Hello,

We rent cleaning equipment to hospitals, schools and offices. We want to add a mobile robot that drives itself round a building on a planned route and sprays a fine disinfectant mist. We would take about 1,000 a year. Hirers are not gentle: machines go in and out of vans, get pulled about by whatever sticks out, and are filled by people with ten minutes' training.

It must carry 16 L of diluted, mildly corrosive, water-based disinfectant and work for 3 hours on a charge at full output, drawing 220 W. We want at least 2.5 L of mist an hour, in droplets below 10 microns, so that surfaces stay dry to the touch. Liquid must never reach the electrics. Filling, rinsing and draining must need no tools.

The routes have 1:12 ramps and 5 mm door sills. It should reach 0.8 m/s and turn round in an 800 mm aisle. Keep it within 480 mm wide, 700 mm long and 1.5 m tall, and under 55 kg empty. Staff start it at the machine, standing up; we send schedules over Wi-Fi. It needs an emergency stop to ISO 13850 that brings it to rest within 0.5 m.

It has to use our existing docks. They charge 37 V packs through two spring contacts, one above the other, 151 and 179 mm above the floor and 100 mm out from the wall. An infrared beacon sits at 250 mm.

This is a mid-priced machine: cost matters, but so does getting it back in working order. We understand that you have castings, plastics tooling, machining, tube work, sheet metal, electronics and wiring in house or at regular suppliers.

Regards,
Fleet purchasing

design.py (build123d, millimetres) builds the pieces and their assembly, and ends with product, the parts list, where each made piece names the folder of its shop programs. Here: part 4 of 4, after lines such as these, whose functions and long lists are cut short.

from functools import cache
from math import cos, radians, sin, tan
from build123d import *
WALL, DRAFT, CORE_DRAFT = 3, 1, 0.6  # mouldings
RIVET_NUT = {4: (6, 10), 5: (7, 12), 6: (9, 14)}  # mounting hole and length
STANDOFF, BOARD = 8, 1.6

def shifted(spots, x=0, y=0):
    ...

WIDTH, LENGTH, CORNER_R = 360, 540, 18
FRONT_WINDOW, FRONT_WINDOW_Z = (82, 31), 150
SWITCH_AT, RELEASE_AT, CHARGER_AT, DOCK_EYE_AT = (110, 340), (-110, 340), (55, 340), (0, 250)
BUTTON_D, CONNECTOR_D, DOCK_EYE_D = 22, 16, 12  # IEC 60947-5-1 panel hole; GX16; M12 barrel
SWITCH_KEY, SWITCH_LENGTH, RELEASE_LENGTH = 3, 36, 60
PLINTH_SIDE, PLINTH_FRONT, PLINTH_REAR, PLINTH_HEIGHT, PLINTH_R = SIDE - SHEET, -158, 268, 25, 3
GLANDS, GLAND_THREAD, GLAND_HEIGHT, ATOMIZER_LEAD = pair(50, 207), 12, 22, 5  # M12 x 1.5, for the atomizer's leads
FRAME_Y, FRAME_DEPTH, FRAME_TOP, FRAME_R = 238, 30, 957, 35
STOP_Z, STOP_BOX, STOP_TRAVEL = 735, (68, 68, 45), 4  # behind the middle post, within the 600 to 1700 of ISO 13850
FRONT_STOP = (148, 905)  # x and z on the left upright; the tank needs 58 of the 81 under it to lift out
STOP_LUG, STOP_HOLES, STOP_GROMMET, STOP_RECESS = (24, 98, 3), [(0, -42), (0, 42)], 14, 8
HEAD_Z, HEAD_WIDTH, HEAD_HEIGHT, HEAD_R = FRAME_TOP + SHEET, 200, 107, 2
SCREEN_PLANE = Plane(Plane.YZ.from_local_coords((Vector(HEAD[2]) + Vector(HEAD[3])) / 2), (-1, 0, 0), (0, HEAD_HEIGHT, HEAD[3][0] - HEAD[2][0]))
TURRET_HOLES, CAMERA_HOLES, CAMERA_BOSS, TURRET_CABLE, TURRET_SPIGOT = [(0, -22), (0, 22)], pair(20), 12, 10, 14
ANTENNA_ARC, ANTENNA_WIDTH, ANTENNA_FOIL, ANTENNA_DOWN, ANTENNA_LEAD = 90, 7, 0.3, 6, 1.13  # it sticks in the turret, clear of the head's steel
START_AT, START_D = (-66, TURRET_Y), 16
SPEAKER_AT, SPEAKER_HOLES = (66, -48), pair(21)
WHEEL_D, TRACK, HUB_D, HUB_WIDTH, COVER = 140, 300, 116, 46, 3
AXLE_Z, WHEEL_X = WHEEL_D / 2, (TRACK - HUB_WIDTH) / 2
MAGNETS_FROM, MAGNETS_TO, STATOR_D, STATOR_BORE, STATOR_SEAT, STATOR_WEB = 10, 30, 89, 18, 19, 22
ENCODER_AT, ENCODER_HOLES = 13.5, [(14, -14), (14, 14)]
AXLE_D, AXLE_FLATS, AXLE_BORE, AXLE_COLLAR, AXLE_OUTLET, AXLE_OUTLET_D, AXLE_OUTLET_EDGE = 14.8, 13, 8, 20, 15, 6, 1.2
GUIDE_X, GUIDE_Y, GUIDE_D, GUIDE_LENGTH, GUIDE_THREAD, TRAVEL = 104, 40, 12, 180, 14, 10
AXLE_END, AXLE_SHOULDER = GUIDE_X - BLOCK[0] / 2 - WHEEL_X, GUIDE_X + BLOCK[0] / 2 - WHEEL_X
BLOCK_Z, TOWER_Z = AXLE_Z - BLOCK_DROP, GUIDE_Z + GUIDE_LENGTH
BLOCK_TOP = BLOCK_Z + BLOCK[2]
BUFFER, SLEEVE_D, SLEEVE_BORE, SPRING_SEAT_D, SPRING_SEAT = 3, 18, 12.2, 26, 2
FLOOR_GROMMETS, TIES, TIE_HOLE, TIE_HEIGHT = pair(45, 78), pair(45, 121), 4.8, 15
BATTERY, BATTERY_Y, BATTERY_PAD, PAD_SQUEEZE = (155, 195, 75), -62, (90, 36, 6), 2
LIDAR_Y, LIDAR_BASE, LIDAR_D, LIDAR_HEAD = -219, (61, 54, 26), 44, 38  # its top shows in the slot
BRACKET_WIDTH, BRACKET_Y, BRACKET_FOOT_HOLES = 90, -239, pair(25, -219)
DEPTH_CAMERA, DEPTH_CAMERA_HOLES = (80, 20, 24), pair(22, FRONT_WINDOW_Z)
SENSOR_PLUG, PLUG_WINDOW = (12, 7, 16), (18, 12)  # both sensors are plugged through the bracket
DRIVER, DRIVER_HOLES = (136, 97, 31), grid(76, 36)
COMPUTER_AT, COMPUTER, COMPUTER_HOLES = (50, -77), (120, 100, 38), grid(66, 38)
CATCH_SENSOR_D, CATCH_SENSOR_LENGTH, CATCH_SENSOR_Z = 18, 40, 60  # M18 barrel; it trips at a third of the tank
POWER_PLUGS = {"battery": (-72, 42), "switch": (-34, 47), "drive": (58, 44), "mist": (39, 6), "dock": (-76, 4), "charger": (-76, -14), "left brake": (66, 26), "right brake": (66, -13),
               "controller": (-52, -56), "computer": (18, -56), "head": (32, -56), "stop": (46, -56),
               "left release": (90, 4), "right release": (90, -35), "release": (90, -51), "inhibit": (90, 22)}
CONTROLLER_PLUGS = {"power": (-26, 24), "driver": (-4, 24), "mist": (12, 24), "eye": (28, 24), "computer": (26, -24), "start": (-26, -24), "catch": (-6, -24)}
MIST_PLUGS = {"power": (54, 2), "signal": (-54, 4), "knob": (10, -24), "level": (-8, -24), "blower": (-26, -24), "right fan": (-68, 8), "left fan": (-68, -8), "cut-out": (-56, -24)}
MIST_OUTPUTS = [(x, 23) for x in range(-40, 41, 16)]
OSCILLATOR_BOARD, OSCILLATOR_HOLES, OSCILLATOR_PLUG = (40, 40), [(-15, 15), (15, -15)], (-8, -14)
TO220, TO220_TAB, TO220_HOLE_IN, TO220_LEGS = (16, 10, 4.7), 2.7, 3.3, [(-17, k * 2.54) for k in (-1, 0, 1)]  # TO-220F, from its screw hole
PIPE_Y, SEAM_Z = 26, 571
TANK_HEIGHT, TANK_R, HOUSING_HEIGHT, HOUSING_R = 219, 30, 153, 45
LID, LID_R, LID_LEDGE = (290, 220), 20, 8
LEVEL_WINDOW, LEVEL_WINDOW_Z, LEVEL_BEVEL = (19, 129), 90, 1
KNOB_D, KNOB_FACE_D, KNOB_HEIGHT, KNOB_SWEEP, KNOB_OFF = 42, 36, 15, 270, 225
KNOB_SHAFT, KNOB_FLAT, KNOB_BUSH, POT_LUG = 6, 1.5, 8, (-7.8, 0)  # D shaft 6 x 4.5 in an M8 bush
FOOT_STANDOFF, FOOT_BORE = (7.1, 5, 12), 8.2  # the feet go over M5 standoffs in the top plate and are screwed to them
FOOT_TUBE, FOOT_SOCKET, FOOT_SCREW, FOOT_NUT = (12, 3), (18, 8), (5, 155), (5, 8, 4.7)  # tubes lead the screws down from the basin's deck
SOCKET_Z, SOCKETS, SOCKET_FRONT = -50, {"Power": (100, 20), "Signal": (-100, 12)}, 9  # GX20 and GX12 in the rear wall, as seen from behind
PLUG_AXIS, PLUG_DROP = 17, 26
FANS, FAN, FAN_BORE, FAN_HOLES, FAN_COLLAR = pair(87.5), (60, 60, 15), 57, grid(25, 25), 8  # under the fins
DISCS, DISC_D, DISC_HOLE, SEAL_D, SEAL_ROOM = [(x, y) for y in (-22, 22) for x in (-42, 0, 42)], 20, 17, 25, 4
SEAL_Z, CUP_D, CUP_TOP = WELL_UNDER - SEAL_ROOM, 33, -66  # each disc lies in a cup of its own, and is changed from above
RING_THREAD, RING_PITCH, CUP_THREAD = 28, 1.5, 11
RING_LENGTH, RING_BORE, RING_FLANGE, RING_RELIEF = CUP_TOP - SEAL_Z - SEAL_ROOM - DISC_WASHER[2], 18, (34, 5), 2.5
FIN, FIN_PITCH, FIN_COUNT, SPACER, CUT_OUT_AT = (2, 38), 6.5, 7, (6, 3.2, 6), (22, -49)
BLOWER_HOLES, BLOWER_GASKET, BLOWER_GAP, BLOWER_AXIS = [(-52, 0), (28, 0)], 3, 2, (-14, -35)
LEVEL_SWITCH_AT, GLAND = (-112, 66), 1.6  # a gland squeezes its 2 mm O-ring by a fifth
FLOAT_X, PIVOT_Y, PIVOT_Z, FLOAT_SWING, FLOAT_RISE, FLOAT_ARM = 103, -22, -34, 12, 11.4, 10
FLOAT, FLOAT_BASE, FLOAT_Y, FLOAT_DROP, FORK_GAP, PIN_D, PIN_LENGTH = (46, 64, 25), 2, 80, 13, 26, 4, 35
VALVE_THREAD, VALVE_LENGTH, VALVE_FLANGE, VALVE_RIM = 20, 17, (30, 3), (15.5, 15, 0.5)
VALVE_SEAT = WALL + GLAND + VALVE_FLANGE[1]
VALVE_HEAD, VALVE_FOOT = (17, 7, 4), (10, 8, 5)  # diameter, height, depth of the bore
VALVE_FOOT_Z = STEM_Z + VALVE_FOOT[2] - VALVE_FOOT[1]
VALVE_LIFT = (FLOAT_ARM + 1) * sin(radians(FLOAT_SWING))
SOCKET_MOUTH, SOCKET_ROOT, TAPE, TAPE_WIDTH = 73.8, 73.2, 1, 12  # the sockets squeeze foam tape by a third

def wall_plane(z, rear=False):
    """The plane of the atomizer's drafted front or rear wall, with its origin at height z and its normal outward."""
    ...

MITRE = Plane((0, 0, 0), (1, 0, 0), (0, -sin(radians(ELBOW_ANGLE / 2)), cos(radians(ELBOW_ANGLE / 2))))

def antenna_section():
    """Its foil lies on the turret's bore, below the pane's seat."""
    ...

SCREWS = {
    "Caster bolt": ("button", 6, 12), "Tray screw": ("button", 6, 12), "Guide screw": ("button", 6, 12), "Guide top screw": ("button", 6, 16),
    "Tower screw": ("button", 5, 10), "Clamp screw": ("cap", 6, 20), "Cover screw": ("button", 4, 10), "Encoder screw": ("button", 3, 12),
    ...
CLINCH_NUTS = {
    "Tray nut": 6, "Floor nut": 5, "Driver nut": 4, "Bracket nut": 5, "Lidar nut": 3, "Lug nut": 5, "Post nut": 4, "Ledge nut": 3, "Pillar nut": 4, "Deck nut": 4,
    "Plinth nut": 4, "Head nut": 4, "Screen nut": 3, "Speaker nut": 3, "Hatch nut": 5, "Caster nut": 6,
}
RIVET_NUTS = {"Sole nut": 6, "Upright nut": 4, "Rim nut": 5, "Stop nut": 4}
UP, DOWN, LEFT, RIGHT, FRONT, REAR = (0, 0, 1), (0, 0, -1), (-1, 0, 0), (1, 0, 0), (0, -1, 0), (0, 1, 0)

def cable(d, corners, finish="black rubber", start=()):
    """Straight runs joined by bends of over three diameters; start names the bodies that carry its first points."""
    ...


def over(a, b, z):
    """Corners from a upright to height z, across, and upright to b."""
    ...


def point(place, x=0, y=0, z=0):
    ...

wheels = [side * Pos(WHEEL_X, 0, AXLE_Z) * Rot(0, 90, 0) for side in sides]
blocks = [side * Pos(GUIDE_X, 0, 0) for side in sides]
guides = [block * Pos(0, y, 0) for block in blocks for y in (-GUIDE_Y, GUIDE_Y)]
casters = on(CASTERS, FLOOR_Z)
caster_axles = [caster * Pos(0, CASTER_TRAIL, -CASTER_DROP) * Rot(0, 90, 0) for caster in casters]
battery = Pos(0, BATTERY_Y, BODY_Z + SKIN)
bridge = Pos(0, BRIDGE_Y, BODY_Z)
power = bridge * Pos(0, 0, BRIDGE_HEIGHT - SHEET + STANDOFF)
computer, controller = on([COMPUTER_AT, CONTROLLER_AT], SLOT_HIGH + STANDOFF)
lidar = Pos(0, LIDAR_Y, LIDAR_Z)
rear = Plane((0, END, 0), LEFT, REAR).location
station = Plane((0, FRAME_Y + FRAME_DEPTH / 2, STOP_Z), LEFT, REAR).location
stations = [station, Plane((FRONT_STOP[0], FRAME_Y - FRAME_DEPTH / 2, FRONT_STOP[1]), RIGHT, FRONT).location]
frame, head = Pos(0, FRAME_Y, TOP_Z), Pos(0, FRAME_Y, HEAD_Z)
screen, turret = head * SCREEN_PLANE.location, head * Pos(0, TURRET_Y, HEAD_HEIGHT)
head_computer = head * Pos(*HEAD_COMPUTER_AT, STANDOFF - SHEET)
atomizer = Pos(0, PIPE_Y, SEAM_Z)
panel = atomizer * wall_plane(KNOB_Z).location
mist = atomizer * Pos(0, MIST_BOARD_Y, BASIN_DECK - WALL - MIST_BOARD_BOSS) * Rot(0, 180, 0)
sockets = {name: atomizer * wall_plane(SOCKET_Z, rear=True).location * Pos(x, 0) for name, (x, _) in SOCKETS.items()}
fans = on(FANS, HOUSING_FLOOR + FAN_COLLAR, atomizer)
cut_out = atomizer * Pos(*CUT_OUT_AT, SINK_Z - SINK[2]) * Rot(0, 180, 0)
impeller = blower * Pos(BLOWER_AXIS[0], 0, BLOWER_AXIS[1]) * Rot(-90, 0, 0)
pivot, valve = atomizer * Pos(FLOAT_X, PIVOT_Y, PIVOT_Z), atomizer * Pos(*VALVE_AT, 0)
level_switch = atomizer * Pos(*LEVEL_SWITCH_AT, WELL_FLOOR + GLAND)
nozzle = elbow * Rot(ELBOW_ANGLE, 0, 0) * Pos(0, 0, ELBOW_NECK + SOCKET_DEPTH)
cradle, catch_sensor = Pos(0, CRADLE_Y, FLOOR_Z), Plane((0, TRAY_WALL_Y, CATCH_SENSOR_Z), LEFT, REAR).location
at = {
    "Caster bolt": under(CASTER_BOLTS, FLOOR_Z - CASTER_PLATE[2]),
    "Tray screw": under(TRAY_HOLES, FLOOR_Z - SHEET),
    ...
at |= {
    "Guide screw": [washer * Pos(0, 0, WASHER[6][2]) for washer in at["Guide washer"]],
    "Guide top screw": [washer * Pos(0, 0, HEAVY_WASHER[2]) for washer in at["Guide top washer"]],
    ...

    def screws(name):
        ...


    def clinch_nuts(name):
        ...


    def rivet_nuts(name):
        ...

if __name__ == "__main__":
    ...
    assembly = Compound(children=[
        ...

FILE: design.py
        *screws("Turret screw"),  # Turret screw
        *screws("Code camera screw"),  # Code camera screw
        *screws("Head computer screw"),  # Head computer screw
        *screws("Speaker screw"),  # Speaker screw
        *screws("Basin screw"),  # Basin screw
        *screws("Sink screw"),  # Sink screw
        *screws("Oscillator screw"),  # Oscillator screw
        *screws("Blower screw"),  # Blower screw
        *screws("Fork screw"),  # Fork screw
        *screws("Mist board screw"),  # Mist board screw
        *screws("Transistor screw"),  # Transistor screw
        *screws("Cut-out screw"),  # Cut-out screw
        *screws("Fan screw"),  # Fan screw
        *screws("Stop screw"),  # Stop screw
        *clinch_nuts("Caster nut"),  # Caster nut
        *rivet_nuts("Stop nut"),  # Stop nut
        *clinch_nuts("Tray nut"),  # Tray nut
        *clinch_nuts("Floor nut"),  # Floor nut
        *clinch_nuts("Driver nut"),  # Driver nut
        *clinch_nuts("Bracket nut"),  # Bracket nut
        *clinch_nuts("Hatch nut"),  # Hatch nut
        *clinch_nuts("Lidar nut"),  # Lidar nut
        *clinch_nuts("Lug nut"),  # Lug nut
        *clinch_nuts("Post nut"),  # Post nut
        *clinch_nuts("Ledge nut"),  # Ledge nut
        *clinch_nuts("Pillar nut"),  # Pillar nut
        *clinch_nuts("Deck nut"),  # Deck nut
        *rivet_nuts("Sole nut"),  # Sole nut
        *clinch_nuts("Plinth nut"),  # Plinth nut
        *rivet_nuts("Upright nut"),  # Upright nut
        *rivet_nuts("Rim nut"),  # Rim nut
        *clinch_nuts("Head nut"),  # Head nut
        *clinch_nuts("Screen nut"),  # Screen nut
        *clinch_nuts("Speaker nut"),  # Speaker nut
    ])

    def every(name, count=None):
        return [f"{name}-{k + 1}" for k in range(count or len(at[name]))]

    def share(name, k, count):
        """The copies that belong to unit k, which has count of them."""
        return [f"{name}-{k * count + n + 1}" for n in range(count)]

    def put(names, way=None, travel=30):
        step = {"put": [names] if isinstance(names, str) else names}
        return step | {"from": list(way), "travel": travel} if way else step

    def axial(name, travel=20, only=None):
        """Steps that bring the copies in, each along its own axis."""
        ways = {}
        for copy, place in zip(every(name), at[name]):
            if not only or copy in only:
                ways.setdefault(tuple(round(v, 4) + 0 for v in place.z_axis.direction), []).append(copy)
        return [put(names, way, travel) for way, names in ways.items()]

    def group(name, steps, way, travel):
        return [{"group": name, "steps": steps}, put(f"@{name}", way, travel)]

    def joined(names, hosts, how):
        return [[name, host, how] for name, host in zip(names, [hosts] * len(names) if isinstance(hosts, str) else hosts)]

    def made(name, material, finish):
        return {name: {"folder": name.lower().replace(" ", "_"), "material": material, "finish": finish}}

    def unit(name, finish, grams, material="ABS", threads=()):
        return {"bought": name, "finish": finish, "material": material, "grams": grams} | ({"threads": list(threads)} if threads else {})

    def thread(male, d, pitch, start, end):
        return {"male": male, "d": d, "pitch": pitch, "from": list(start), "to": list(end)}

    def barrel(d, pitch, length):
        return [thread(True, d, pitch, (0, 0, 0), (0, 0, -length))]

    def wheel_steps(k, out):
        """One hub wheel, clamped to its block."""
        n, inward = k + 1, tuple(-v for v in out)
        cover_bearing, hub_bearing = ([f"Bearing {ring} ring-{2 * k + i}" for ring in ("inner", "outer")] for i in (1, 2))
        return [put(f"Axle-{n}"), *(put(sleeve, way, 10) for sleeve, way in zip(share("Outlet sleeve", k, 2), (UP, DOWN))), put(f"Stator-{n}", out, 40), put(f"Encoder head-{n}", inward, 65), *axial("Encoder screw", 15, share("Encoder screw", k, 2)), put(f"Wave washer-{n}", out, 15),
                *group(f"hub {n}", [put(f"Hub-{n}"), put(f"Tyre-{n}", inward, 45), put(hub_bearing, inward, 45), put(f"Magnet ring-{n}", inward, 30)], out, 45),
                *group(f"cover {n}", [put(f"Hub cover-{n}"), put(cover_bearing, out, 12), put(f"Encoder ring-{n}", out, 10)], inward, 55),
                *axial("Cover screw", 12, share("Cover screw", k, 6)), put(f"Axle seal-{n}", inward, 42),
                *group(f"block {n}", [put(f"Wheel block-{n}"), put(share("Guide bush", k, 4)[::2], UP, 90), put(share("Bush spacer", k, 2), UP, 60),
                                      put(share("Guide bush", k, 4)[1::2], UP, 40), put(share("Spring seat", k, 2), UP, 10)], UP, 80),
                put(f"Axle clamp-{n}", DOWN, 70), *axial("Clamp screw", 22, share("Clamp screw", k, 2))]

    WHITE, DARK, ZINC, GLOSS = "#eceef1 paint", "#34322f paint", "zinc steel", "#f1f1f4 plastic"
    STEEL, ALUMINIUM = "steel DC01", "aluminium 6061-T6"
    MOTOR, ENCODER = "frameless hub motor 36 V 150 W, 18 slots, 20 poles", "magnetic ring encoder 1024 lines with three Hall sensors 5 V"
    CASTER, LIDAR = "swivel plate castor 76 mm with ball race, 60 kg", "scanning lidar 20 m with brushless spin motor, 12 V 3 W"
    COOLER = "axial fan 60 x 15 with brushless motor, 12 V 1.5 W"
    STOP, POT = "emergency stop switch in a 68 mm station, latching, normally closed, 24 V 6 A", "potentiometer 10k with four detents"
    BLOWER, TRANSDUCER = "centrifugal blower 60 x 25 with brushless motor, 12 V 3 W", "ultrasonic piezo disc 20 mm 1.7 MHz 30 W, both electrodes on its back, in its FKM seal"
    STANDARDS = {"button": "ISO7380 M", "cap": "ISO4762 M", "countersunk": "ISO10642 M", "tapping": "TAPPING "}
    pieces = {}
    for material, finish, names in (
        ("mild steel S235", WHITE, ["Floor plate", "Top plate", "Frame seat", "Frame sole", "Frame upright", "Stop upright", "Frame post", "Frame rail"]),
        ("mild steel S235", ZINC, ["Spring tower", "Axle clamp", "Battery clamp"]),
        (STEEL, DARK, ["Drive tray", "Wheel guard", "Sensor hatch", "Catch cradle"]),
        (STEEL, ZINC, ["Battery tray", "Inner frame", "Lidar bracket"]),
        (STEEL, WHITE, ["Shell", "Slot floor", "Slot roof", "Shell lug", "Deck ledge", "Rear post", "Rear panel", "Deck", "Plinth front", "Plinth rear", "Gusset",
                        "Wheel arch", "Arch cheek", "Seam channel", "Coaming", "Frame shoulder", "Head floor", "Head shell", "Head cheek"]),
        ("stainless steel 316", "stainless steel", ["Float fork", "Valve spring"]),
        ("hardened shaft steel", "chrome", ["Guide rod"]),
        ("alloy steel 42CrMo4", "blackened steel", ["Axle"]),
        ("spring steel", ZINC, ["Wheel spring"]),
        (ALUMINIUM, "aluminium", ["Wheel block", "Hub", "Hub cover"]),
        ("aluminium 6063-T6", "aluminium", ["Heat sink", "Foot tube"]),
        ("copper", "nickel", ["Charging contact"]),
        ("acetal (POM)", "black plastic", ["Stop sleeve", "Spring guide", "Bush spacer", "Contact block"]),
        ("rubber NR", "black rubber", ["Tyre", "Buffer"]),
        ("rubber FKM", "black rubber", ["Valve washer"]),
        ("foam", "dark grey foam", ["Battery pad", "Blower gasket", "Lidar gasket", "Seam gasket", "Catch pad", "Air filter", "Vent filter"]),
        ("acrylic", "#0c0c0e plastic", ["Front window", "Control panel", "Level window"]),
        ("acrylic", "clear", ["Turret pane"]),
        ("ABS", GLOSS, ["Housing", "Basin", "Tank", "Tank floor", "Collar", "Knob", "Turret", "Elbow half", "Diffuser"]),
        ("ABS", "#3c3d44 plastic", ["Lid"]),
        ("PP", GLOSS, ["Valve body", "Valve head", "Valve foot", "Disc ring"]),
        ("HDPE", "black plastic", ["Catch tank"]),
        ("PVC", GLOSS, ["Mist pipe", "Float", "Float base", "Overflow pipe", "Drain pipe"]),
        ("FR4", "green plastic", ["Power board", "Controller board", "Mist board", "Oscillator board"]),
    ):
        for name in names:
            pieces |= made(name, material, finish)
    pieces["Valve body"]["threads"] = [thread(True, VALVE_THREAD, 1.5, (0, 0, -VALVE_LENGTH), (0, 0, -VALVE_FLANGE[1] - 3))]
    pieces["Disc ring"]["threads"] = [thread(True, RING_THREAD, RING_PITCH, (0, 0, -RING_LENGTH), (0, 0, -RING_RELIEF))]
    pieces["Basin"]["threads"] = [thread(False, RING_THREAD, RING_PITCH, (x, y, CUP_TOP), (x, y, CUP_TOP - CUP_THREAD)) for x, y in DISCS]
    pieces |= {name: {"bought": f"{STANDARDS[kind]}{d}x{length}"} for name, (kind, d, length) in SCREWS.items()}
    pieces |= {name: {"bought": f"CLINCH M{d}"} for name, d in CLINCH_NUTS.items()}
    pieces |= {name: unit(f"blind rivet nut M{d}, small head, knurled", ZINC, {4: 1.2, 5: 1.8, 6: 3.8}[d], "cold-heading steel C10C", [thread(False, d, {4: 0.7, 5: 0.8, 6: 1}[d], (0, 0, 0), (0, 0, RIVET_NUT[d][1]))])
               for name, d in RIVET_NUTS.items()}
    pieces |= {f"{where} standoff": {"bought": f"STANDOFF M3x{STANDOFF}"} for where in ("Power", "Nose", "Head")}
    pieces |= {f"{where} nut": unit(f"panel nut M{d} x {pitch}", "stainless steel", grams, "stainless steel 316", [thread(False, d, pitch, (0, 0, 0), (0, 0, height))])
               for where, d, pitch, height, grams in (("Charging socket", 16, 1, 3, 3), ("Start button", 16, 1, 3, 3), ("Power socket", 20, 1, 3, 4), ("Signal socket", 12, 1, 3, 2),
                                                      ("Gland", GLAND_THREAD, 1.5, 4, 3), ("Dock receiver", 12, 1, 4, 4), ("Potentiometer", 8, 0.75, 2, 1), ("Catch sensor", CATCH_SENSOR_D, 1, 4, 7))}
    pieces |= {f"{where} grommet": unit("snap bushing for an 18 mm hole", "black plastic", 1, "PA6") for where in ("Floor", "Sole", "Head")}
    for name, rating, grams in (("Power", "48 V 10 A", 26), ("Signal", "24 V 3 A", 10)):
        d = SOCKETS[name][1]
        front = ((0, 0, 2), (0, 0, SOCKET_FRONT))
        pieces[f"{name} socket"] = unit(f"keyed panel socket GX{d}, {rating}", "nickel", grams, "zinc", [*barrel(d, 1, 13), thread(True, d, 1, *front)])
        pieces[f"{name} plug"] = unit(f"keyed angled plug GX{d} with coupling ring, {rating}", "nickel", 1.5 * grams, "zinc", [thread(False, d, 1, *front)])
    pieces |= {
        "Bearing inner ring": {"bought": "BEARING 6002"}, "Bearing outer ring": {"bought": "BEARING 6002"},
        "Wave washer": unit("wave spring washer 15.3 x 20 x 0.3, three waves, 1.6 high when free", "blackened steel", 0.3, "spring steel") | {"flexible": True},
        "Guide washer": {"bought": "ISO7089 M6"}, "Guide top washer": unit("heavy washer DIN 7349, 6.4 x 17 x 3", ZINC, 4.6, "steel C45"), "Spring seat": {"bought": "ISO7089 M12"},
        "Foot standoff": {"bought": f"STANDOFF M5x{FOOT_STANDOFF[2]}"}, "Foot screw": {"bought": f"ROD M5x{FOOT_SCREW[1]}"}, "Foot nut": {"bought": "ISO4032 M5"},
        "Cradle stud": {"bought": "STUD M5x12"}, "Cradle nut": {"bought": "DIN466 M5"},
        "Disc washer": unit("shim washer 17 x 25 x 0.5", "stainless steel", 1, "stainless steel 316"),
        "Contact pin": unit("spring-loaded contact pin 2 x 17, gold plated, 3 A, 1 N at half of its 3 mm stroke", "brass", 0.3, "brass C360"),
        "Strainer": unit("push-on strainer cap 30 mm, PP, 0.2 mm mesh", "white plastic", 4, "PP"),
        "Plinth gasket": unit("self-adhesive closed-cell EPDM foam tape 12 x 3", "dark grey foam", 5, "foam"),
        "Contact nut": {"bought": "ISO4032 M4"}, "Contact block nut": {"bought": "ISO4032 M4"},
        "Contact stud": {"bought": "STUD M4x20"}, "Oscillator spacer": unit("spacer sleeve 3.2 x 6 x 6", "stainless steel", 1, "stainless steel 316"),
        "Level nut": {"bought": "ISO4035 M3"}, "Level switch nut": {"bought": "ISO4035 M8"}, "Level switch seal": {"bought": "ORING 8x2", "material": "rubber FKM"},
        "Valve seal": {"bought": "ORING 20x2", "material": "rubber FKM"},
        "Float pin": {"bought": f"ISO2338 {PIN_D}x{PIN_LENGTH}", "material": "stainless steel 316"},
        "Pin retainer": unit("push-on retaining washer for a 4 mm shaft", "stainless steel", 0.2, "stainless steel 316"),
        "Valve stem": unit("pin 4 x 40, knurled at both ends", "stainless steel", 4, "stainless steel 316"),  # drawn plain
        "Knob ring": unit("spring clip ring for a 9.6 mm knob boss", "blackened steel", 0.4, "spring steel") | {"flexible": True},
        "Drain grommet": unit("sealing grommet for a 20 mm pipe in a 26 mm hole", "black rubber", 4, "rubber EPDM"),
        "Overflow seal": unit("sealing sleeve for a 16 mm pipe in a 22 mm socket", "black rubber", 3, "rubber FKM"),
        "Lead gland": unit("cable gland M12 x 1.5, IP68, for 3 to 6.5 mm", "grey plastic", 4, "PA6", barrel(GLAND_THREAD, 1.5, 8)),
        "Stop grommet": unit("snap bushing for a 14 mm hole", "black plastic", 0.5, "PA6"), "Cable tie": unit("push-mount cable tie, 15 mm stand-off", "black plastic", 1, "PA6"),

        "Pillar": unit("hexagon spacer M4 x 25, male and female", ZINC, 8, "free-cutting steel 11SMnPb30",
                       [*barrel(4, 0.7, 7), thread(False, 4, 0.7, (0, 0, PLINTH_HEIGHT), (0, 0, PLINTH_HEIGHT - 10))]),
        "Switch nut": unit("panel nut M22 x 1", "black plastic", 2, "PA6", [thread(False, BUTTON_D, 1, (0, 0, 0), (0, 0, 5))]),
        "Valve nut": unit("lock nut M20 x 1.5, PP", "grey plastic", 2, "PP", [thread(False, VALVE_THREAD, 1.5, (0, 0, 0), (0, 0, 6))]),
        "Guide bush": unit("linear ball bush LM12UU, 12 x 21 x 30, sealed", "steel", 42, "bearing steel 100Cr6"),  # its balls are left out
        "Sealing tape": unit("self-adhesive closed-cell foam tape 12 x 1, one turn", "white foam", 0.5, "foam"),
        "Axle seal": unit("V-ring seal VA-15", "black rubber", 1, "rubber NBR"), "Outlet sleeve": unit("cable sleeve 5 x 0.5, 7 long", "black rubber", 0.1, "silicone"),
        "Stator": unit(MOTOR, "copper", 620, "electrical steel M400-50A", [thread(False, 3, 0.5, (x, y, STATOR_WEB), (x, y, STATOR_WEB + 5)) for x, y in ENCODER_HOLES]),
        "Magnet ring": unit(MOTOR, "nickel", 215, "mild steel S235"),
        "Encoder head": unit(ENCODER, "green plastic", 5, "FR4"), "Encoder ring": unit(ENCODER, "dark grey plastic", 15, "PA6"),
        "Caster plate": unit(CASTER, "blackened steel", 110, STEEL), "Caster fork": unit(CASTER, "blackened steel", 170, STEEL),
        "Caster axle": unit(CASTER, ZINC, 30, "bolt steel 23MnB4"), "Caster hub": unit(CASTER, "#b9b9b4 plastic", 80, "PA6"),
        "Caster tread": unit(CASTER, "black rubber", 58, "TPU"),
        "Battery": unit("lithium battery pack 37 V 20.8 Ah with protection board and thermistor", "#27509a plastic", 4300),
        "Motor driver": unit("two-channel servo driver for hub motors 24 to 48 V, 15 A rated, 30 A peak, CAN", "black paint", 430, ALUMINIUM),
        "Navigation computer": unit("fanless navigation computer 12 V 12 W", "dark grey paint", 520, ALUMINIUM),
        "Lidar base": unit(LIDAR, "black plastic", 110), "Lidar head": unit(LIDAR, "black plastic", 60),
        "Depth camera": unit("depth camera USB 5 V 2 W", "black plastic", 60, threads=[thread(False, 3, 0.5, (x, 0, 0), (x, -8, 0)) for x, _ in DEPTH_CAMERA_HOLES]),
        "Stop switch": unit(STOP, "yellow plastic", 150), "Stop mushroom": unit(STOP, "red plastic", 10),
        "Main switch": unit("rotary main switch 22 mm, 48 V 25 A", "black plastic", 45, threads=barrel(BUTTON_D, 1, 12)),
        "Release switch": unit("rotary cam switch 22 mm, five poles, 48 V 16 A", "black plastic", 90, threads=barrel(BUTTON_D, 1, 12)),
        "Catch sensor": unit("capacitive liquid level sensor M18, 5 V, open collector", "black plastic", 25, threads=barrel(CATCH_SENSOR_D, 1, 30)),
        "Start button": unit("push button switch 16 mm, 24 V 1 A", "#1d5a2c plastic", 14, threads=barrel(START_D, 1, 12)),
        "Charging socket": unit("panel socket GX16, 48 V 7 A, with cap", "nickel", 14, "zinc", barrel(CONNECTOR_D, 1, 13)),
        "Dock receiver": unit("infrared receiver sensor M12, 5 V", "black plastic", 8, threads=barrel(DOCK_EYE_D, 1, 18)),
        "Screen": unit("7 inch touch screen 5 V 3 W, panel mount", "black plastic", 230),
        "Head computer": unit("interface computer module 12 V 4 W, 1 GB, 8 GB flash, Wi-Fi with U.FL socket", "green plastic", 55, "FR4"),
        "Antenna": unit("self-adhesive foil antenna 45 x 7 for 2.4 and 5 GHz, with coaxial lead and U.FL plug", "black plastic", 1, "PET"),
        "Speaker": unit("speaker 32 mm 8 ohm 2 W", "black plastic", 18),
        "Code camera": unit("5 megapixel camera module USB 5 V 1 W", "black plastic", 16),
        "Potentiometer": unit(POT, ZINC, 8, "zinc", [thread(True, KNOB_BUSH, 0.75, (0, 0, 0), (0, 0, 10))]), "Knob shaft": unit(POT, "aluminium", 2, ALUMINIUM),
        "Level switch": unit("float switch M8, PP, 50 V 0.5 A", "white plastic", 8, "PP", barrel(8, 1.25, 13)),
        "Piezo disc": unit(TRANSDUCER, "nickel", 3, "glass"),
        "Disc seal": unit(TRANSDUCER, "black rubber", 2, "rubber FKM"),
        "Transistor": unit("NPN power transistor MJF15030, 150 V 8 A, insulated TO-220F, on thermal grease", "black plastic", 2, "copper"),
        "Cut-out": unit("thermostat 70 C, normally closed, TO-220, 24 V 1 A", "black plastic", 2, "copper"),
        "Fan": unit(COOLER, "black plastic", 32, "PBT-GF30"), "Fan rotor": unit(COOLER, "black plastic", 13, "PBT-GF30"),
        "Blower": unit(BLOWER, "black plastic", 40, "PBT-GF30"), "Impeller": unit(BLOWER, "black plastic", 14, "PBT-GF30"),
    }

    for name in ("Basin screw", "Sink screw", "Oscillator screw", "Blower screw", "Fork screw", "Mist board screw", "Level switch nut", "Transistor screw", "Cut-out screw", "Fan screw",
                 "Foot screw", "Foot nut", "Level screw", "Level nut"):
        pieces[name]["material"] = "stainless steel 316"
    for name in ("Deck screw", "Top plate screw", "Gusset screw", "Gusset top screw"):
        pieces[name] |= {"material": "stainless steel 304", "finish": "stainless steel"}

    hands = ("left", "right")
    bodies = {"base": ["Floor plate-1"], "lidar head": ["Lidar head-1"], "knob": ["Knob-1", "Knob ring-1", "Knob shaft-1"], "impeller": ["Impeller-1"], "mushroom": ["Stop mushroom-1"], "front mushroom": ["Stop mushroom-2"],
              "float": ["Float-1", "Float base-1", "Level screw-1", "Level nut-1", "Float pin-1", *every("Pin retainer", 2)], "valve": ["Valve head-1", "Valve stem-1", "Valve washer-1", "Valve foot-1"], "fill lid": ["Lid-1"]}
    joints, joins = [], []
    for k, hand in enumerate(hands):
        n = k + 1
        bodies[f"{hand} carriage"] = [*(f"{name}-{n}" for name in ("Wheel block", "Axle clamp", "Axle", "Stator", "Encoder head", "Axle seal", "Wave washer")),
                                      *share("Guide bush", k, 4), *(copy for name in ("Bush spacer", "Spring seat", "Outlet sleeve", "Clamp screw", "Encoder screw", "Bearing inner ring") for copy in share(name, k, 2))]
        bodies[f"{hand} wheel"] = [*(f"{name}-{n}" for name in ("Hub", "Hub cover", "Tyre", "Magnet ring", "Encoder ring")), *share("Cover screw", k, 6), *share("Bearing outer ring", k, 2)]
        joints += [{"name": f"{hand} suspension", "type": "slide", "on": "base", "moves": f"{hand} carriage", "at": point(blocks[k], z=AXLE_Z), "axis": UP, "range": [-TRAVEL, TRAVEL]},
                   {"name": f"{hand} drive", "type": "hinge", "on": f"{hand} carriage", "moves": f"{hand} wheel", "at": point(wheels[k], z=HUB_WIDTH / 2), "axis": RIGHT}]
        joins += [*joined([f"Stator-{n}", f"Axle seal-{n}", *share("Outlet sleeve", k, 2)], f"Axle-{n}", "press"),
                  *joined(share("Bearing outer ring", k, 2), [f"Hub cover-{n}", f"Hub-{n}"], "press"), [f"Encoder ring-{n}", f"Hub cover-{n}", "glue"],
                  *joined([f"Tyre-{n}", f"Magnet ring-{n}"], f"Hub-{n}", "glue")]
    for n, (caster, axle) in enumerate(zip(casters, caster_axles), 1):
        bodies[f"caster fork {n}"], bodies[f"caster wheel {n}"] = [f"Caster fork-{n}", f"Caster axle-{n}"], [f"Caster hub-{n}", f"Caster tread-{n}"]
        joints += [{"name": f"swivel {n}", "type": "hinge", "on": "base", "moves": f"caster fork {n}", "at": point(caster, z=-8), "axis": UP},
                   {"name": f"caster {n}", "type": "hinge", "on": f"caster fork {n}", "moves": f"caster wheel {n}", "at": point(axle), "axis": RIGHT}]
    for n, fan in enumerate(fans, 1):
        bodies[f"fan rotor {n}"] = [f"Fan rotor-{n}"]
        joints += [{"name": f"fan {n}", "type": "hinge", "on": "base", "moves": f"fan rotor {n}", "at": point(fan, z=FAN[2] / 2), "axis": UP}]
    joints += [
        {"name": "lidar scan", "type": "hinge", "on": "base", "moves": "lidar head", "at": point(lidar, z=LIDAR_BASE[2]), "axis": UP},
        {"name": "blower", "type": "hinge", "on": "base", "moves": "impeller", "at": point(impeller), "axis": REAR},
        {"name": "knob", "type": "hinge", "on": "base", "moves": "knob", "at": point(panel), "axis": tuple(-panel.z_axis.direction), "range": [0, KNOB_SWEEP],
         "holds_by": ["Knob shaft-1", "Potentiometer-1"]},
        {"name": "stop button", "type": "slide", "on": "base", "moves": "mushroom", "at": point(station, z=STOP_BOX[2]), "axis": FRONT, "range": [0, STOP_TRAVEL],
         "holds_by": ["Stop mushroom-1", "Stop switch-1"]},
        {"name": "front stop button", "type": "slide", "on": "base", "moves": "front mushroom", "at": point(stations[1], z=STOP_BOX[2]), "axis": REAR, "range": [0, STOP_TRAVEL],
         "holds_by": ["Stop mushroom-2", "Stop switch-2"]},
        {"name": "float", "type": "hinge", "on": "base", "moves": "float", "at": point(pivot), "axis": LEFT, "range": [-FLOAT_RISE, FLOAT_SWING], "holds_by": "load"},
        {"name": "valve", "type": "slide", "on": "base", "moves": "valve", "at": point(valve), "axis": UP, "range": [0, VALVE_LIFT]},  # as far as the float lifts it
        {"name": "fill lid", "type": "slide", "on": "base", "moves": "fill lid", "at": point(atomizer, LID[0] / 4, 0, TANK_HEIGHT), "axis": (0.1, 0, 1), "range": [0, 60], "loose": True},
    ]
    for nut, hosts in {
        "Caster nut": "Floor plate-1", "Cradle stud": "Floor plate-1", "Foot standoff": "Top plate-1",
        "Tray nut": "Floor plate-1", "Floor nut": "Floor plate-1", "Driver nut": "Floor plate-1", "Hatch nut": "Floor plate-1", "Bracket nut": "Lidar bracket-1", "Lidar nut": "Lidar bracket-1",
        "Lug nut": every("Shell lug"), "Post nut": ["Rear post-2"] * 3 + ["Rear post-1"] * 3, "Ledge nut": ["Deck ledge-2", "Deck ledge-1"] * 2,
        "Pillar nut": ["Deck ledge-2", "Deck ledge-1"] * 2, "Deck nut": "Deck-1", "Plinth nut": "Plinth rear-1",
        "Head nut": "Head shell-1", "Screen nut": "Head shell-1", "Speaker nut": "Head floor-1",
        "Power standoff": "Inner frame-1", "Nose standoff": "Slot roof-1", "Head standoff": "Head floor-1", "Contact stud": ["Charging contact-1"] * 2 + ["Charging contact-2"] * 2,
    }.items():
        joins += joined(every(nut), hosts, "press")
    uprights = ["Stop upright-1", "Frame upright-1"]
    for nut, hosts in {"Sole nut": "Frame sole-1", "Upright nut": uprights, "Rim nut": "Frame rail-1", "Stop nut": ["Frame post-1", "Frame post-1", uprights[0], "Frame rail-1"]}.items():
        joins += joined(every(nut), hosts, "crimp")
    joins += [
        # Spot welds on the laps, TIG seams ground flush on the corners
        *joined(every("Wheel guard", 2), "Drive tray-1", "weld"), *joined(every("Wheel arch", 2), "Floor plate-1", "weld"), *joined(every("Arch cheek", 2), every("Wheel arch", 2), "weld"),
        *joined(["Slot floor-1", "Slot roof-1", *every("Shell lug")[:6], *every("Deck ledge", 2), *every("Rear post", 2)], "Shell-1", "weld"),
        *joined(every("Shell lug")[6:], "Rear panel-1", "weld"),
        *joined(["Plinth front-1", "Plinth rear-1"], "Deck-1", "weld"), *joined(["Frame seat-1", "Seam channel-1"], "Plinth rear-1", "weld"),
        *joined(every("Coaming"), "Deck-1", "weld"),  # stitched, and closed with seam sealer
        *joined([*uprights, "Frame post-1"], "Frame sole-1", "weld"), *joined([*uprights, "Frame post-1", *every("Frame shoulder", 2)], "Frame rail-1", "weld"),
        *joined(every("Head cheek", 2), "Head shell-1", "weld"),
        ["Tank floor-1", "Tank-1", "weld"], ["Elbow half-2", "Elbow half-1", "weld"],  # hot plate
        *joined(["Front window-1", "Control panel-1", "Level window-1", "Turret pane-1", "Diffuser-1"], ["Shell-1", "Housing-1", "Tank-1", "Turret-1", "Elbow half-2"], "glue"),
        *joined(every("Battery pad", 2), every("Battery clamp", 2), "glue"), ["Seam gasket-1", "Seam channel-1", "glue"], ["Lidar gasket-1", "Slot floor-1", "glue"], ["Collar-1", "Tank floor-1", "glue"],
        *joined(every("Vent filter"), "Rear panel-1", "glue"), ["Plinth gasket-1", "Plinth front-1", "glue"], ["Catch pad-1", "Floor plate-1", "glue"], ["Antenna-1", "Turret-1", "glue"],
        ["Float base-1", "Float-1", "glue"],  # solvent cement
        *joined(every("Foot nut"), every("Foot screw"), "glue"),  # retaining compound makes the nut the head of its rod
        *joined(every("Transistor"), every("Oscillator board"), "solder"), *joined(every("Contact pin"), sorted(2 * every("Oscillator board")), "solder"),
        ["Strainer-1", "Valve body-1", "press"],
        *joined(["Overflow seal-1", "Overflow pipe-1", "Drain pipe-1"], ["Basin-1", "Overflow seal-1", "Drain grommet-1"], "press"),
        *joined(every("Buffer", 8), 2 * every("Guide rod", 4), "press"),
        *joined(every("Floor grommet") + every("Cable tie"), "Floor plate-1", "snap"),
        *joined(["Sole grommet-1", "Head grommet-1", *every("Stop grommet", 2), "Drain grommet-1"], ["Frame seat-1", "Head floor-1", "Frame post-1", uprights[0], "Top plate-1"], "snap"),
        ["Knob-1", "Knob shaft-1", "press"], ["Knob ring-1", "Knob-1", "clamp"],  # the ring clamps the slit boss on the shaft
        *joined(["Float-1", *every("Pin retainer", 2)], "Float pin-1", "press"),  # the retainers bite into the pin with barbs
        *joined(["Valve head-1", "Valve washer-1", "Valve foot-1"], "Valve stem-1", "press"),
        *joined(["Sealing tape-1", "Elbow half-1"], ["Collar-1", "Sealing tape-2"], "press"), *joined(every("Sealing tape", 2), "Mist pipe-1", "glue"),
        *joined(["Tank floor-1", "Lid-2"], ["Housing-1", "Tank-1"], "rests"),
    ]

    face, tilted = tuple(panel.z_axis.direction), tuple(wall_plane(LEVEL_WINDOW_Z).z_dir)
    back, outward = tuple(-v for v in face), tuple(sockets["Power"].z_axis.direction)
    order = [
        put("Floor plate-1"), *(step for n, way in ((1, LEFT), (2, RIGHT)) for step in group(f"arch {n}", [put(f"Wheel arch-{n}"), put(f"Arch cheek-{n}", way)], UP, 30)),
        *axial("Tray nut"), *axial("Caster nut"), *axial("Floor nut"), *axial("Driver nut"), *axial("Hatch nut"), put(every("Cradle stud"), UP), *axial("Floor grommet"), *axial("Cable tie"),
        *(put([f"Caster {part}-{n}" for part in ("plate", "fork", "axle", "hub", "tread")], DOWN, 30) for n in range(1, 5)),
        *({"put": every("Caster bolt")[k::2], "path": [(0, 0, -14), (way, 0, 0), (0, 0, -110)]} for k, way in enumerate((-15, 15))),
        *group("drive", [
            put("Drive tray-1"), put("Wheel guard-1", RIGHT, 40), put("Wheel guard-2", LEFT, 40), put("Catch sensor-1", REAR, 45), put("Catch sensor nut-1", FRONT, 45),
            put(every("Guide rod", 4), UP, 90), *axial("Guide washer"), *axial("Guide screw"),
            put(every("Stop sleeve", 4), UP, 190), put(share("Buffer", 0, 4), UP, 170),
            *group("left unit", wheel_steps(0, RIGHT), UP, 220), *group("right unit", wheel_steps(1, LEFT), UP, 220),
            put(share("Buffer", 1, 4), UP, 80), put(every("Wheel spring", 4), UP, 80), put(every("Spring guide", 4), UP, 70)], DOWN, 220),
        # The towers are located by the rods' spigots, and their feet are screwed down last
        *axial("Tray screw"), put(every("Spring tower", 2), UP, 110), *axial("Guide top washer"), *axial("Guide top screw"), *axial("Tower screw"),
        put("Battery tray-1", UP, 70), put("Battery-1", UP, 80),
        *(step for n in (1, 2) for step in group(f"battery clamp {n}", [put(f"Battery clamp-{n}"), put(f"Battery pad-{n}", DOWN, 85)], UP, 90)), *axial("Battery screw"),
        put("Motor driver-1", UP, 80), *axial("Driver screw"),
        *group("inner frame", [put("Inner frame-1"), *axial("Power standoff"), put("Power board-1", UP), *axial("Power board screw")], UP, 100), *axial("Inner frame screw"),
        *group("shell", [
            put("Shell-1"), put("Slot floor-1", UP, 170), *group("slot roof", [put("Slot roof-1"), *axial("Nose standoff")], UP, 170),
            *(step for n in range(1, 7) for step in group(f"lug {n}", [put(f"Shell lug-{n}"), put(f"Lug nut-{n}", UP)], DOWN, 30)),
            *(step for n, k in ((1, 0), (2, 1)) for step in group(f"post {n}", [put(f"Rear post-{n}"), put(share("Post nut", 1 - k, 3), FRONT)], REAR, 30)),
            *(step for n, k in ((1, 0), (2, 1)) for step in group(f"ledge {n}", [put(f"Deck ledge-{n}"), put(every("Ledge nut")[1 - k::2] + every("Pillar nut")[1 - k::2], DOWN)], UP, 30)),
            put("Front window-1", REAR, 20), put("Lidar gasket-1", DOWN)], UP, 170), *axial("Lug screw", only=every("Lug screw")[:6]),
        *group("sensors", [put("Lidar bracket-1"), *axial("Bracket nut"), *axial("Lidar nut"), put("Depth camera-1", FRONT, 40), *axial("Depth camera screw", 12),
                           put(["Lidar base-1", "Lidar head-1"], UP), *axial("Lidar screw"), put("Sensor hatch-1", DOWN), *axial("Bracket screw")], DOWN, 170), *axial("Hatch screw"),
        *group("deck", [put("Deck-1"), *axial("Deck nut"), *(put(half, UP) for half in every("Coaming")), put("Plinth front-1", UP), *group("plinth", [put("Plinth rear-1"), *axial("Plinth nut")], UP, 30),
                        put("Seam channel-1", UP), put("Frame seat-1", UP)], UP, 110),
        {"put": ["Seam gasket-1"], "path": [(0, -5.3, 0), (0, 0, 30)]}, put("Sole grommet-1", DOWN), *axial("Lead gland"), *axial("Gland nut", 35),
        *axial("Deck screw"), *axial("Pillar"), put(["Navigation computer-1", "Controller board-1"], UP, 130), *axial("Nose screw"),
        *group("frame", [
            put("Frame sole-1"), put("Frame post-1", UP), put(uprights[0], RIGHT), put(uprights[1], LEFT),
            *group("rail", [put("Frame rail-1"), put("Frame shoulder-1", RIGHT), put("Frame shoulder-2", LEFT)], UP, 30),
            put(every("Sole nut"), DOWN), put(every("Rim nut"), UP), put(every("Stop nut")[:2], REAR), put(every("Stop nut")[2:], FRONT), put("Upright nut-1", RIGHT), put("Upright nut-2", LEFT),
            *(step for n, way in ((1, REAR), (2, FRONT)) for step in (put(f"Stop grommet-{n}", way), put([f"Stop switch-{n}", f"Stop mushroom-{n}"], way))), *axial("Stop screw", 70),
            *group("head floor", [put("Head floor-1"), *axial("Head standoff"), *axial("Speaker nut"), put(["Head computer-1", "Speaker-1"], UP),
                                  *axial("Head computer screw"), *axial("Speaker screw")], UP, 30), *axial("Head floor screw"), put("Head grommet-1", UP),
            *group("head", [put("Head shell-1"), *axial("Head nut", 8), *axial("Screen nut", 8), put("Head cheek-1", RIGHT), put("Head cheek-2", LEFT),
                            put("Start button-1", UP), *axial("Start button nut", 30), put("Turret-1", UP), *axial("Turret screw"), put("Antenna-1", UP), put("Code camera-1", UP, 40),
                            *axial("Code camera screw"), put("Turret pane-1", UP), put("Screen-1", SCREEN_PLANE.z_dir), *axial("Screen screw")], UP, 40), *axial("Head screw")], UP, 30),
        {"put": every("Sole screw"), "path": [(0, 0, -50), (0, 50, 0)]}, put("Gusset-1", RIGHT), put("Gusset-2", LEFT), *axial("Gusset screw"), *axial("Gusset top screw"),
        *group("rear panel", [
            put("Rear panel-1"), *(step for n in (7, 8) for step in group(f"lug {n}", [put(f"Shell lug-{n}"), put(f"Lug nut-{n}", UP)], FRONT, 30)),
            put("Contact block-1", REAR), *axial("Contact block screw"), *axial("Contact block nut"),
            *(step for k in range(2) for step in group(f"contact {k + 1}", [put(f"Charging contact-{k + 1}"), put(share("Contact stud", k, 2), REAR)], REAR, 25)), *axial("Contact nut"),
            put(["Main switch-1", "Release switch-1", "Charging socket-1", "Dock receiver-1"], REAR, 70), *axial("Vent filter"),
            *axial("Switch nut", 65), *axial("Charging socket nut"), *axial("Dock receiver nut", 25)], REAR, 70),
        *axial("Panel screw"), *axial("Lug screw", only=every("Lug screw")[6:]), put("Plinth gasket-1", UP),
        *group("top plate", [put("Top plate-1"), put(every("Foot standoff"), DOWN), put("Drain grommet-1", UP)], UP, 30), *axial("Top plate screw"), put("Drain pipe-1", UP, 400),
        put("Catch pad-1", DOWN), put("Catch tank-1", DOWN, 80), put("Catch cradle-1", DOWN, 80), *axial("Cradle nut"),
        *group("atomizer", [
            put("Housing-1"), put("Control panel-1", face), put(["Potentiometer-1", "Knob shaft-1"], back), put("Potentiometer nut-1", face),
            *group("knob", [put("Knob-1"), put("Knob ring-1", back, 12)], face, 30),
            put([f"{name} socket-1" for name in SOCKETS], outward), put([f"{name} socket nut-1" for name in SOCKETS], tuple(-v for v in outward)),
            *(put([f"Fan-{n}", f"Fan rotor-{n}"], UP, 150) for n in (1, 2)), *axial("Fan screw"), put("Air filter-1", UP, 140),
            # The basin carries all the boards; the leads from the housing are plugged in while it is held above the rim
            *group("basin", [
                put("Basin-1"), put("Heat sink-1", DOWN), *axial("Sink screw"),
                put("Cut-out-1", DOWN), *axial("Cut-out screw"), *axial("Oscillator spacer"),
                *(step for n, (board, transistor) in enumerate(zip(every("Oscillator board"), every("Transistor")), 1)
                  for step in group(f"oscillator {n}", [put(board), put([transistor, *share("Contact pin", n - 1, 2)], UP)], DOWN, 50)), *axial("Oscillator screw"), *axial("Transistor screw"),
                *(put([seal, disc], UP, 80) for seal, disc in zip(every("Disc seal"), every("Piezo disc"))), *axial("Disc washer", 80), *axial("Disc ring", 80),
                put("Mist board-1", DOWN), *axial("Mist board screw"), put("Overflow seal-1", UP, 90), put("Overflow pipe-1", UP, 90),
                put("Blower gasket-1", DOWN), put(["Blower-1", "Impeller-1"], DOWN), *axial("Blower screw"),
                put("Level switch seal-1", UP, 75), put("Level switch-1", UP, 85), put("Level switch nut-1", DOWN),
                put("Float fork-1", UP, 75), *axial("Fork screw"),
                *group("float", [put("Float-1"), put("Float base-1", DOWN), *group("level screw", [put("Level screw-1"), put("Level nut-1", DOWN)], UP, 30)], UP, 60), put("Float pin-1", LEFT, 38),
                *({"put": [f"Pin retainer-{n}"], "path": [(way, 0, 0), (0, 0, 45)]} for n, way in ((1, 5), (2, -5)))], UP, 160), *axial("Basin screw", 75)], UP, 70),
        *axial("Foot tube", 150),
        *(step for n in range(1, 5) for step in group(f"foot screw {n}", [put(f"Foot screw-{n}"), put(f"Foot nut-{n}", UP)], UP, 165)), put([f"{name} plug-1" for name in SOCKETS], outward, 70),
        *group("tank", [
            put("Tank-1"), put("Level window-1", tuple(-v for v in tilted), 15), put("Tank floor-1", DOWN, 220),
            *group("valve", [put("Valve head-1"), put("Valve stem-1", DOWN), put("Valve washer-1", DOWN, 40), put("Valve body-1", DOWN, 40), put("Valve spring-1", DOWN), put("Valve foot-1", DOWN),
                             put("Valve seal-1", DOWN, 40), put("Strainer-1", UP)], UP, 260), put("Valve nut-1", DOWN, 40), put("Collar-1", UP, 60)], UP, 70),
        put(every("Lid", 2), UP, 45), *group("pipe", [put("Mist pipe-1"), {"put": every("Sealing tape", 2), "in_place": "wound"}], UP, 55),
        *group("spray head", [put("Elbow half-1"), put("Elbow half-2", MITRE.z_dir), put("Diffuser-1", nozzle.z_axis.direction)], UP, 40),
    ]

    # Supply rails; a cable has all the cores of its plug
    #   37 V, 20 A fuse: battery, fuse on the power board, main switch, and from there everything else. The dock's contacts and the socket charge the battery
    #              through diodes and a 5 A fuse ahead of the switch; the controller senses both, and holds the drives off while the socket is plugged.
    #   37 V drive, 15 A fuse, 13 A peak: two 16 A relays in series, each switched by the controller, motor driver, both hub motors with their encoders (phases 12 A peak).
    #              A precharge resistor and a 0.2 A resettable fuse lie across the second relay. The controller reads the driver's supply: it drops the first relay
    #              if that doesn't rise in half a second, and finds a welded relay by it. Whenever the second relay drops, so does the driver's enable input, and
    #              two brake relays close each motor's phases through resistors, by leads from the driver's phase terminals; there is no holding brake.
    #              The release switch opens both resistor stars and the coils' feed: the robot is then wheeled by hand, with or without power, and can't drive.
    #   37 V mist, 7.5 A fuse, 5 A: mist relay, power plug, mist board; from there six oscillators, each held to 0.75 A, with two contact pins to its disc, and a 12 V
    #              converter for the blower and both fans. The oscillators' bias runs through the cut-out on the heat sink, so that it stops them while the fans run on.
    #   12 V, 3 A: all relay coils through both stop buttons in series, so that either cuts drive and mist and brakes the wheels; navigation computer with lidar and depth camera;
    #              head computer with screen, code camera, speaker and the antenna by which maps and schedules come in and the robot's state goes out.
    #   5 V, 1 A: controller board with start button, dock receiver and the catch tank's sensor. It commands the motor driver by CAN and the mist board by the signal plug;
    #              that reads knob and level switch, and reports a low bath and an open cut-out.
    # Leads to the sensor hatch, the head's shell and the basin have loops, so that these come off far enough for a hand to unplug them.
    hub = {name: point(power, *spot, BOARD) for name, spot in POWER_PLUGS.items()}
    brain = {name: point(controller, *spot, BOARD) for name, spot in CONTROLLER_PLUGS.items()}
    fog = {name: point(mist, *spot, BOARD) for name, spot in MIST_PLUGS.items()}
    port = [point(computer, x, COMPUTER[1] / 2 + 8, 15) for x in range(-45, 46, 18)]
    servo = [point(bridge, x, -DRIVER[1] / 2 - 8, 15) for x in range(-45, 46, 30)]
    socket = [point(head_computer, x, y, 8) for x in (8, 24) for y in (-16, 0, 16)]
    lead, switch, stop = point(battery, -63, BATTERY[1] / 2 + 12, 55), point(rear, *SWITCH_AT, -SWITCH_LENGTH), point(station, 0, -1.5, STOP_RECESS)
    charger, eye = point(rear, *CHARGER_AT, -14), point(rear, *DOCK_EYE_AT, -20)
    release, catch, beside_motor = rear * Pos(*RELEASE_AT, -RELEASE_LENGTH), point(catch_sensor, z=-CATCH_SENSOR_LENGTH), shifted(FLOOR_GROMMETS, 5)[0]
    tails, pins = ([point(place, 0, y, z) for place in sockets.values()] for y, z in ((-PLUG_DROP, PLUG_AXIS), (0, -14)))
    scanner, camera = point(lidar, z=-SENSOR_PLUG[2]), (0, BRACKET_Y + SENSOR_PLUG[2], FRONT_WINDOW_Z)
    start, glass, cone = point(head, *START_AT, HEAD_HEIGHT - 24), point(screen, -25, 0, -9), point(head, *SPEAKER_AT, 15)
    antenna, feed = turret * Rot(0, 0, ANTENNA_ARC / 2), antenna_section().face().center() - ((ANTENNA_FOIL + ANTENNA_LEAD) / 2, 0, 0)
    beside_camera = point(antenna, TURRET_CABLE / 2 - 1.5, 0, CAMERA_BOSS / 2)

    def climb(x, y, low, high):
        """Up the frame's middle post."""
        return [(x, FRAME_Y + y, low), (x, FRAME_Y + y, high)]

    def above(spot, z):
        return (spot[0], spot[1], z)

    def inside(*spots):
        """Corners in the atomizer's coordinates."""
        return [point(atomizer, *spot) for spot in spots]

    def to_mist(name, z):
        return [above(fog[name], SEAM_Z + z), fog[name]]

    def twin(corners):
        """A red and a black wire, side by side."""
        return [cable(1.3, [Vector(corner) + (way, way / 2, way) for corner in corners], finish) for way, finish in ((0.8, "red rubber"), (-0.8, "black rubber"))]

    def to_plug(k):
        """Up through a gland, and across in a bow that lets the plug come off."""
        (x, y), tail = GLANDS[k], tails[k]
        return [(x, y, 360), (x, y, 462), above(tail, 462), tail]

    def past_basin(k, way):
        """From a socket along the housing's side."""
        return [pins[k], *inside((way * 100, 136, SOCKET_Z), (way * 152, 136, SOCKET_Z), (way * 152, 60, -95), (way * 152, -80, -95))]

    cables = [
        cable(6, [lead, (lead[0], 80, lead[2]), (lead[0], 80, 262), above(hub["battery"], 262), hub["battery"]], "red rubber"),
        *(cable(5, [point(Pos(switch), x), (switch[0] + x, 200, switch[2]), (switch[0] + x, 200, z), (hub["switch"][0] + x, hub["switch"][1], z), point(Pos(hub["switch"]), x)], "red rubber")
          for x, z in ((-3.6, 280), (3.6, 292))),
        *(cable(3, [stud, (stud[0], y, stud[2]), (-112, y, stud[2]), (-112, y, z), above(hub["dock"], z), hub["dock"]], finish)
          for stud, y, z, finish in ((point(at["Contact stud"][1], z=20), 215, 252, "black rubber"), (point(at["Contact stud"][3], z=20), 205, 246, "red rubber"))),
        cable(5, [charger, (charger[0], 225, charger[2]), above(hub["charger"], charger[2]), hub["charger"]]),
        cable(4, [stop, *climb(2.8, 2.8, STOP_Z - 1.5, 305), above(hub["stop"], 305), hub["stop"]], "yellow rubber"),
        cable(3, [point(stations[1], z=STOP_RECESS), *climb(FRONT_STOP[0], 2.8, FRONT_STOP[1], FRAME_TOP - 27), *climb(2.8, 2.8, FRAME_TOP - 27, STOP_Z + 2.3),
                  point(station, 0, 2.3, STOP_RECESS)], "yellow rubber"),
        cable(6, [*over(hub["drive"], (servo[2][0], 100, servo[2][2]), 262), servo[2]], "red rubber"),
        *(cable(6, [point(wheel, z=AXLE_OUTLET - 9), point(wheel, z=AXLE_END - 4), (x, 0, AXLE_Z), (x, y, AXLE_Z), (x, y, end[2]), end], start=[f"{hand} carriage"] * 2)
          for hand, wheel, (x, y), end in zip(hands, wheels, FLOOR_GROMMETS[::-1], (servo[3], servo[0]))),
        *(cable(d, [point(wheel, z, y, AXLE_OUTLET - 9), point(wheel, z, y, AXLE_OUTLET + z), point(wheel, x, y, AXLE_OUTLET + z)], finish, [f"{hand} carriage"] * 4)
          for hand, wheel in zip(hands, wheels)
          for d, x, y, z, finish in ((1.8, -28, -0.9, -0.5, "yellow rubber"), (1.8, -28, 0, 1.1, "green rubber"), (1.8, -28, 0.9, -0.5, "blue rubber"), (2, 13, 0, 1.2, "grey rubber"))),
        *(cable(4, [*over(hub[f"{hand} brake"], (end[0] + 5, 108, end[2] + 4), z), point(Pos(end), 5, 0, 4)], "blue rubber") for hand, end, z in zip(hands, (servo[3], servo[0]), (252, 242))),
        cable(4, [*over(brain["driver"], (servo[1][0], 100, servo[1][2]), 330), servo[1]]),
        cable(3, [*over(hub["inhibit"], (servo[1][0] + 5, 108, servo[1][2] + 4), 270), point(Pos(servo[1]), 5, 0, 4)], "yellow rubber"),
        *(cable(4, [pole, (pole[0], y, pole[2]), (pole[0], y, z), above(hub[name], z - 20), hub[name]], finish)
          for name, pole, y, z, finish in (("left release", point(release, 5, -4), 192, 300, "blue rubber"), ("right release", point(release, -5, -4), 160, 300, "blue rubber"),
                                           ("release", point(release, 0, 5), 140, 305, "yellow rubber"))),
        cable(3, [catch, (0, 30, catch[2]), (0, 30, 95), above(beside_motor, 95), above(beside_motor, 352), above(brain["catch"], 352), brain["catch"]]),
        cable(5, over(hub["controller"], brain["power"], 322)),
        cable(4, [hub["computer"], above(hub["computer"], port[2][2]), port[2]]),
        cable(4, [port[0], *over((port[0][0], 10, port[0][2]), brain["computer"], 345)]),
        cable(4, [port[1], (port[1][0], 10, port[1][2]), (port[1][0], 10, 212), (port[1][0], -175, 212), (-150, -175, 212), (-150, LIDAR_Y, 167), above(scanner, 167), scanner]),
        cable(4, [port[4], (port[4][0], 10, port[4][2]), (port[4][0], 10, 212), (port[4][0], -175, 212), (150, -175, 212), (150, -200, FRONT_WINDOW_Z), (0, -200, FRONT_WINDOW_Z), camera]),
        cable(3, [*over(brain["eye"], (0, 222, eye[2]), 338), eye]),
        cable(4, [hub["head"], above(hub["head"], 290), *climb(2.8, -2.8, 290, 1000), above(socket[5], 1000), socket[5]]),
        cable(4, [port[3], (port[3][0], 60, port[3][2]), *climb(-2.8, -2.8, port[3][2], 1006), above(socket[2], 1006), socket[2]], "blue rubber"),
        cable(3, [brain["start"], above(brain["start"], 360), *climb(-2.8, 2.8, 360, 985), (-20, 275, 985), (-82, 275, 985), (-82, 165, 985), above(start, 1016), start]),
        cable(4, [socket[4], above(socket[4], 992), (82, 192, 992), (82, 235, 1012), (glass[0], FRAME_Y - 8, glass[2]), glass]),
        cable(3, [socket[1], above(socket[1], 1012), (-10, 168, 1012), (82, 168, 1012), (82, 222, 1035), above(point(turret), 1035), point(turret, z=CAMERA_BOSS)]),
        cable(ANTENNA_LEAD, [socket[0], above(socket[0], 1000), (88, 172, 1006), (88, 226, 1030), above(beside_camera, 1030), beside_camera,
                             point(antenna, feed.X - 1, 0, CAMERA_BOSS / 2), point(antenna, *feed)]),
        *(cable(1.5, over(point(Pos(socket[3]), y=y), point(Pos(cone), y=y), 984), finish) for y, finish in ((-1.5, "red rubber"), (1.5, "black rubber"))),
        cable(ATOMIZER_LEAD, [hub["mist"], above(hub["mist"], 360), *to_plug(0)], "red rubber"), cable(ATOMIZER_LEAD, [brain["mist"], above(brain["mist"], 360), *to_plug(1)]),
        cable(4, [*past_basin(0, -1), *to_mist("power", -95)], "red rubber"), cable(3, [*past_basin(1, 1), *to_mist("signal", -95)]),
        cable(3, [point(panel, 0, -15, -WALL - 5.5), *inside((0, -150, -132), (-70, -150, -132), (-70, -115, -132)), *to_mist("knob", -132)]),
        cable(3, [point(level_switch, z=-13), *inside((*LEVEL_SWITCH_AT, -104), (-140, 55, -104), (-140, -76, -104)), *to_mist("level", -104)]),
        cable(3, [point(impeller, z=-12), *inside((BLOWER_AXIS[0], 0, -113), (0, -70, -124)), *to_mist("blower", -124)]),

        *(wire for fan, (x, _), y, name in zip(fans, FANS, (-70, -130), ("right fan", "left fan"))
          for wire in twin([point(fan, 0, -FAN[1] / 2, 5), *inside((x, y, -136)), *to_mist(name, -136)])),
        *twin([point(cut_out, TO220_HOLE_IN - TO220[0], 0, 2.5), *inside((CUT_OUT_AT[0] + 24, CUT_OUT_AT[1], -90.5), (CUT_OUT_AT[0] + 24, -72, -90.5)), *to_mist("cut-out", -90.5)]),
        *(cable(3, over(point(mist, *spot, BOARD), point(at["Oscillator board"][k], *OSCILLATOR_PLUG, BOARD), 460 if k < 3 else 454)) for spot, k in zip(MIST_OUTPUTS, (2, 5, 1, 4, 0, 3))),
    ]

    def misting(turns):
        return {name: 360 * turns for name in ("blower", "fan 1", "fan 2")}

    product = {
        "name": "Autonomous spray disinfection robot",
        "yearly": 1000,
        "pieces": pieces,
        "bodies": bodies,
        "joins": joins,
        "joints": joints,
        "stops": [stop for k, hand in enumerate(hands) for stop in (
            {"joint": f"{hand} suspension", "at": -TRAVEL, "between": [f"Wheel block-{k + 1}", f"Buffer-{2 * k + 1}"]},
            {"joint": f"{hand} suspension", "at": TRAVEL, "between": [f"Spring seat-{2 * k + 1}", f"Buffer-{2 * k + 5}"]})],
        "followers": [{"joint": "valve", "between": ["Valve foot-1", "Level screw-1"], "toward": -1}],
        "springs": [*({"copy": f"Wheel spring-{k + 1}", "from": [f"{hands[k // 2]} carriage", point(guide, z=BLOCK_TOP)], "to": ["base", point(guide, z=TOWER_Z - SPRING_SEAT)]}
                      for k, guide in enumerate(guides)),
                    {"copy": "Valve spring-1", "from": ["valve", point(valve, z=VALVE_FOOT_Z + VALVE_FOOT[1])], "to": ["base", point(valve, z=VALVE_SEAT - VALVE_LENGTH)]}],
        "drives": [*({"joint": f"{hand} drive", "by": [f"Stator-{k + 1}", f"Magnet ring-{k + 1}"], "rated": 3.5, "peak": 10, "speed": 820} for k, hand in enumerate(hands)),
                   {"joint": "lidar scan", "by": ["Lidar base-1", "Lidar head-1"], "rated": 0.005, "peak": 0.01, "speed": 3600},
                   {"joint": "blower", "by": ["Blower-1", "Impeller-1"], "rated": 0.004, "peak": 0.008, "speed": 24000},
                   *({"joint": f"fan {n}", "by": [f"Fan-{n}", f"Fan rotor-{n}"], "rated": 0.002, "peak": 0.004, "speed": 24000} for n in (1, 2))],
        "rolls": {"along": FRONT, "wheels": [[f"{hand} drive", f"Tyre-{k + 1}"] for k, hand in enumerate(hands)] + [[f"caster {n}", f"Caster tread-{n}"] for n in range(1, 5)]},
        "tools": [{"on": "Tank floor-1", "at": point(atomizer, z=75), "payload_kg": 16}],
        "carries": [{"on": ["Tank floor-1"], "newtons": 157}],
        "cables": cables,
        "order": order,
        "show": [{"move": {"knob": KNOB_SWEEP, "lidar scan": 360}, "seconds": 1.2},
                 {"move": {"roll": 300, "lidar scan": 900, **misting(5), "float": FLOAT_SWING}, "seconds": 1.2, "steady": True},
                 {"move": {"roll": 375, "lidar scan": 1035, **misting(6), **{f"{hand} suspension": TRAVEL for hand in hands}}, "seconds": 0.3, "steady": True},
                 {"move": {"roll": 450, "lidar scan": 1170, **misting(7), **{f"{hand} suspension": 0 for hand in hands}}, "seconds": 0.3, "steady": True},
                 {"move": {"roll": 600, "lidar scan": 1440, **misting(10)}, "seconds": 0.6, "steady": True},
                 {"move": {"lidar scan": 1800, **misting(13), "float": 0, **{f"swivel {n}": 180 for n in range(1, 5)}}, "seconds": 0.8},
                 {"move": {"roll": 0, "lidar scan": 2880, **misting(20)}, "seconds": 2, "steady": True}],
        # The body is 540 long; head, stop button and charging contacts overhang it at the rear.
        "spec": {"size": [None, WIDTH, 1330], "grams": 44000, "volts": 37, "watts": 220, "run_hours": 3, "flows": [
            {"of": "air", "in": point(impeller, z=20), "out": point(nozzle, SOCKET_MOUTH / 2 - 6, 0, -4), "bore": 5},
            {"of": "water", "in": point(valve, z=VALVE_SEAT + 12), "out": point(valve, 10, 0, -20), "open": {"float": FLOAT_SWING}, "shut": {"float": 0}, "bore": 1.5}]},
    }
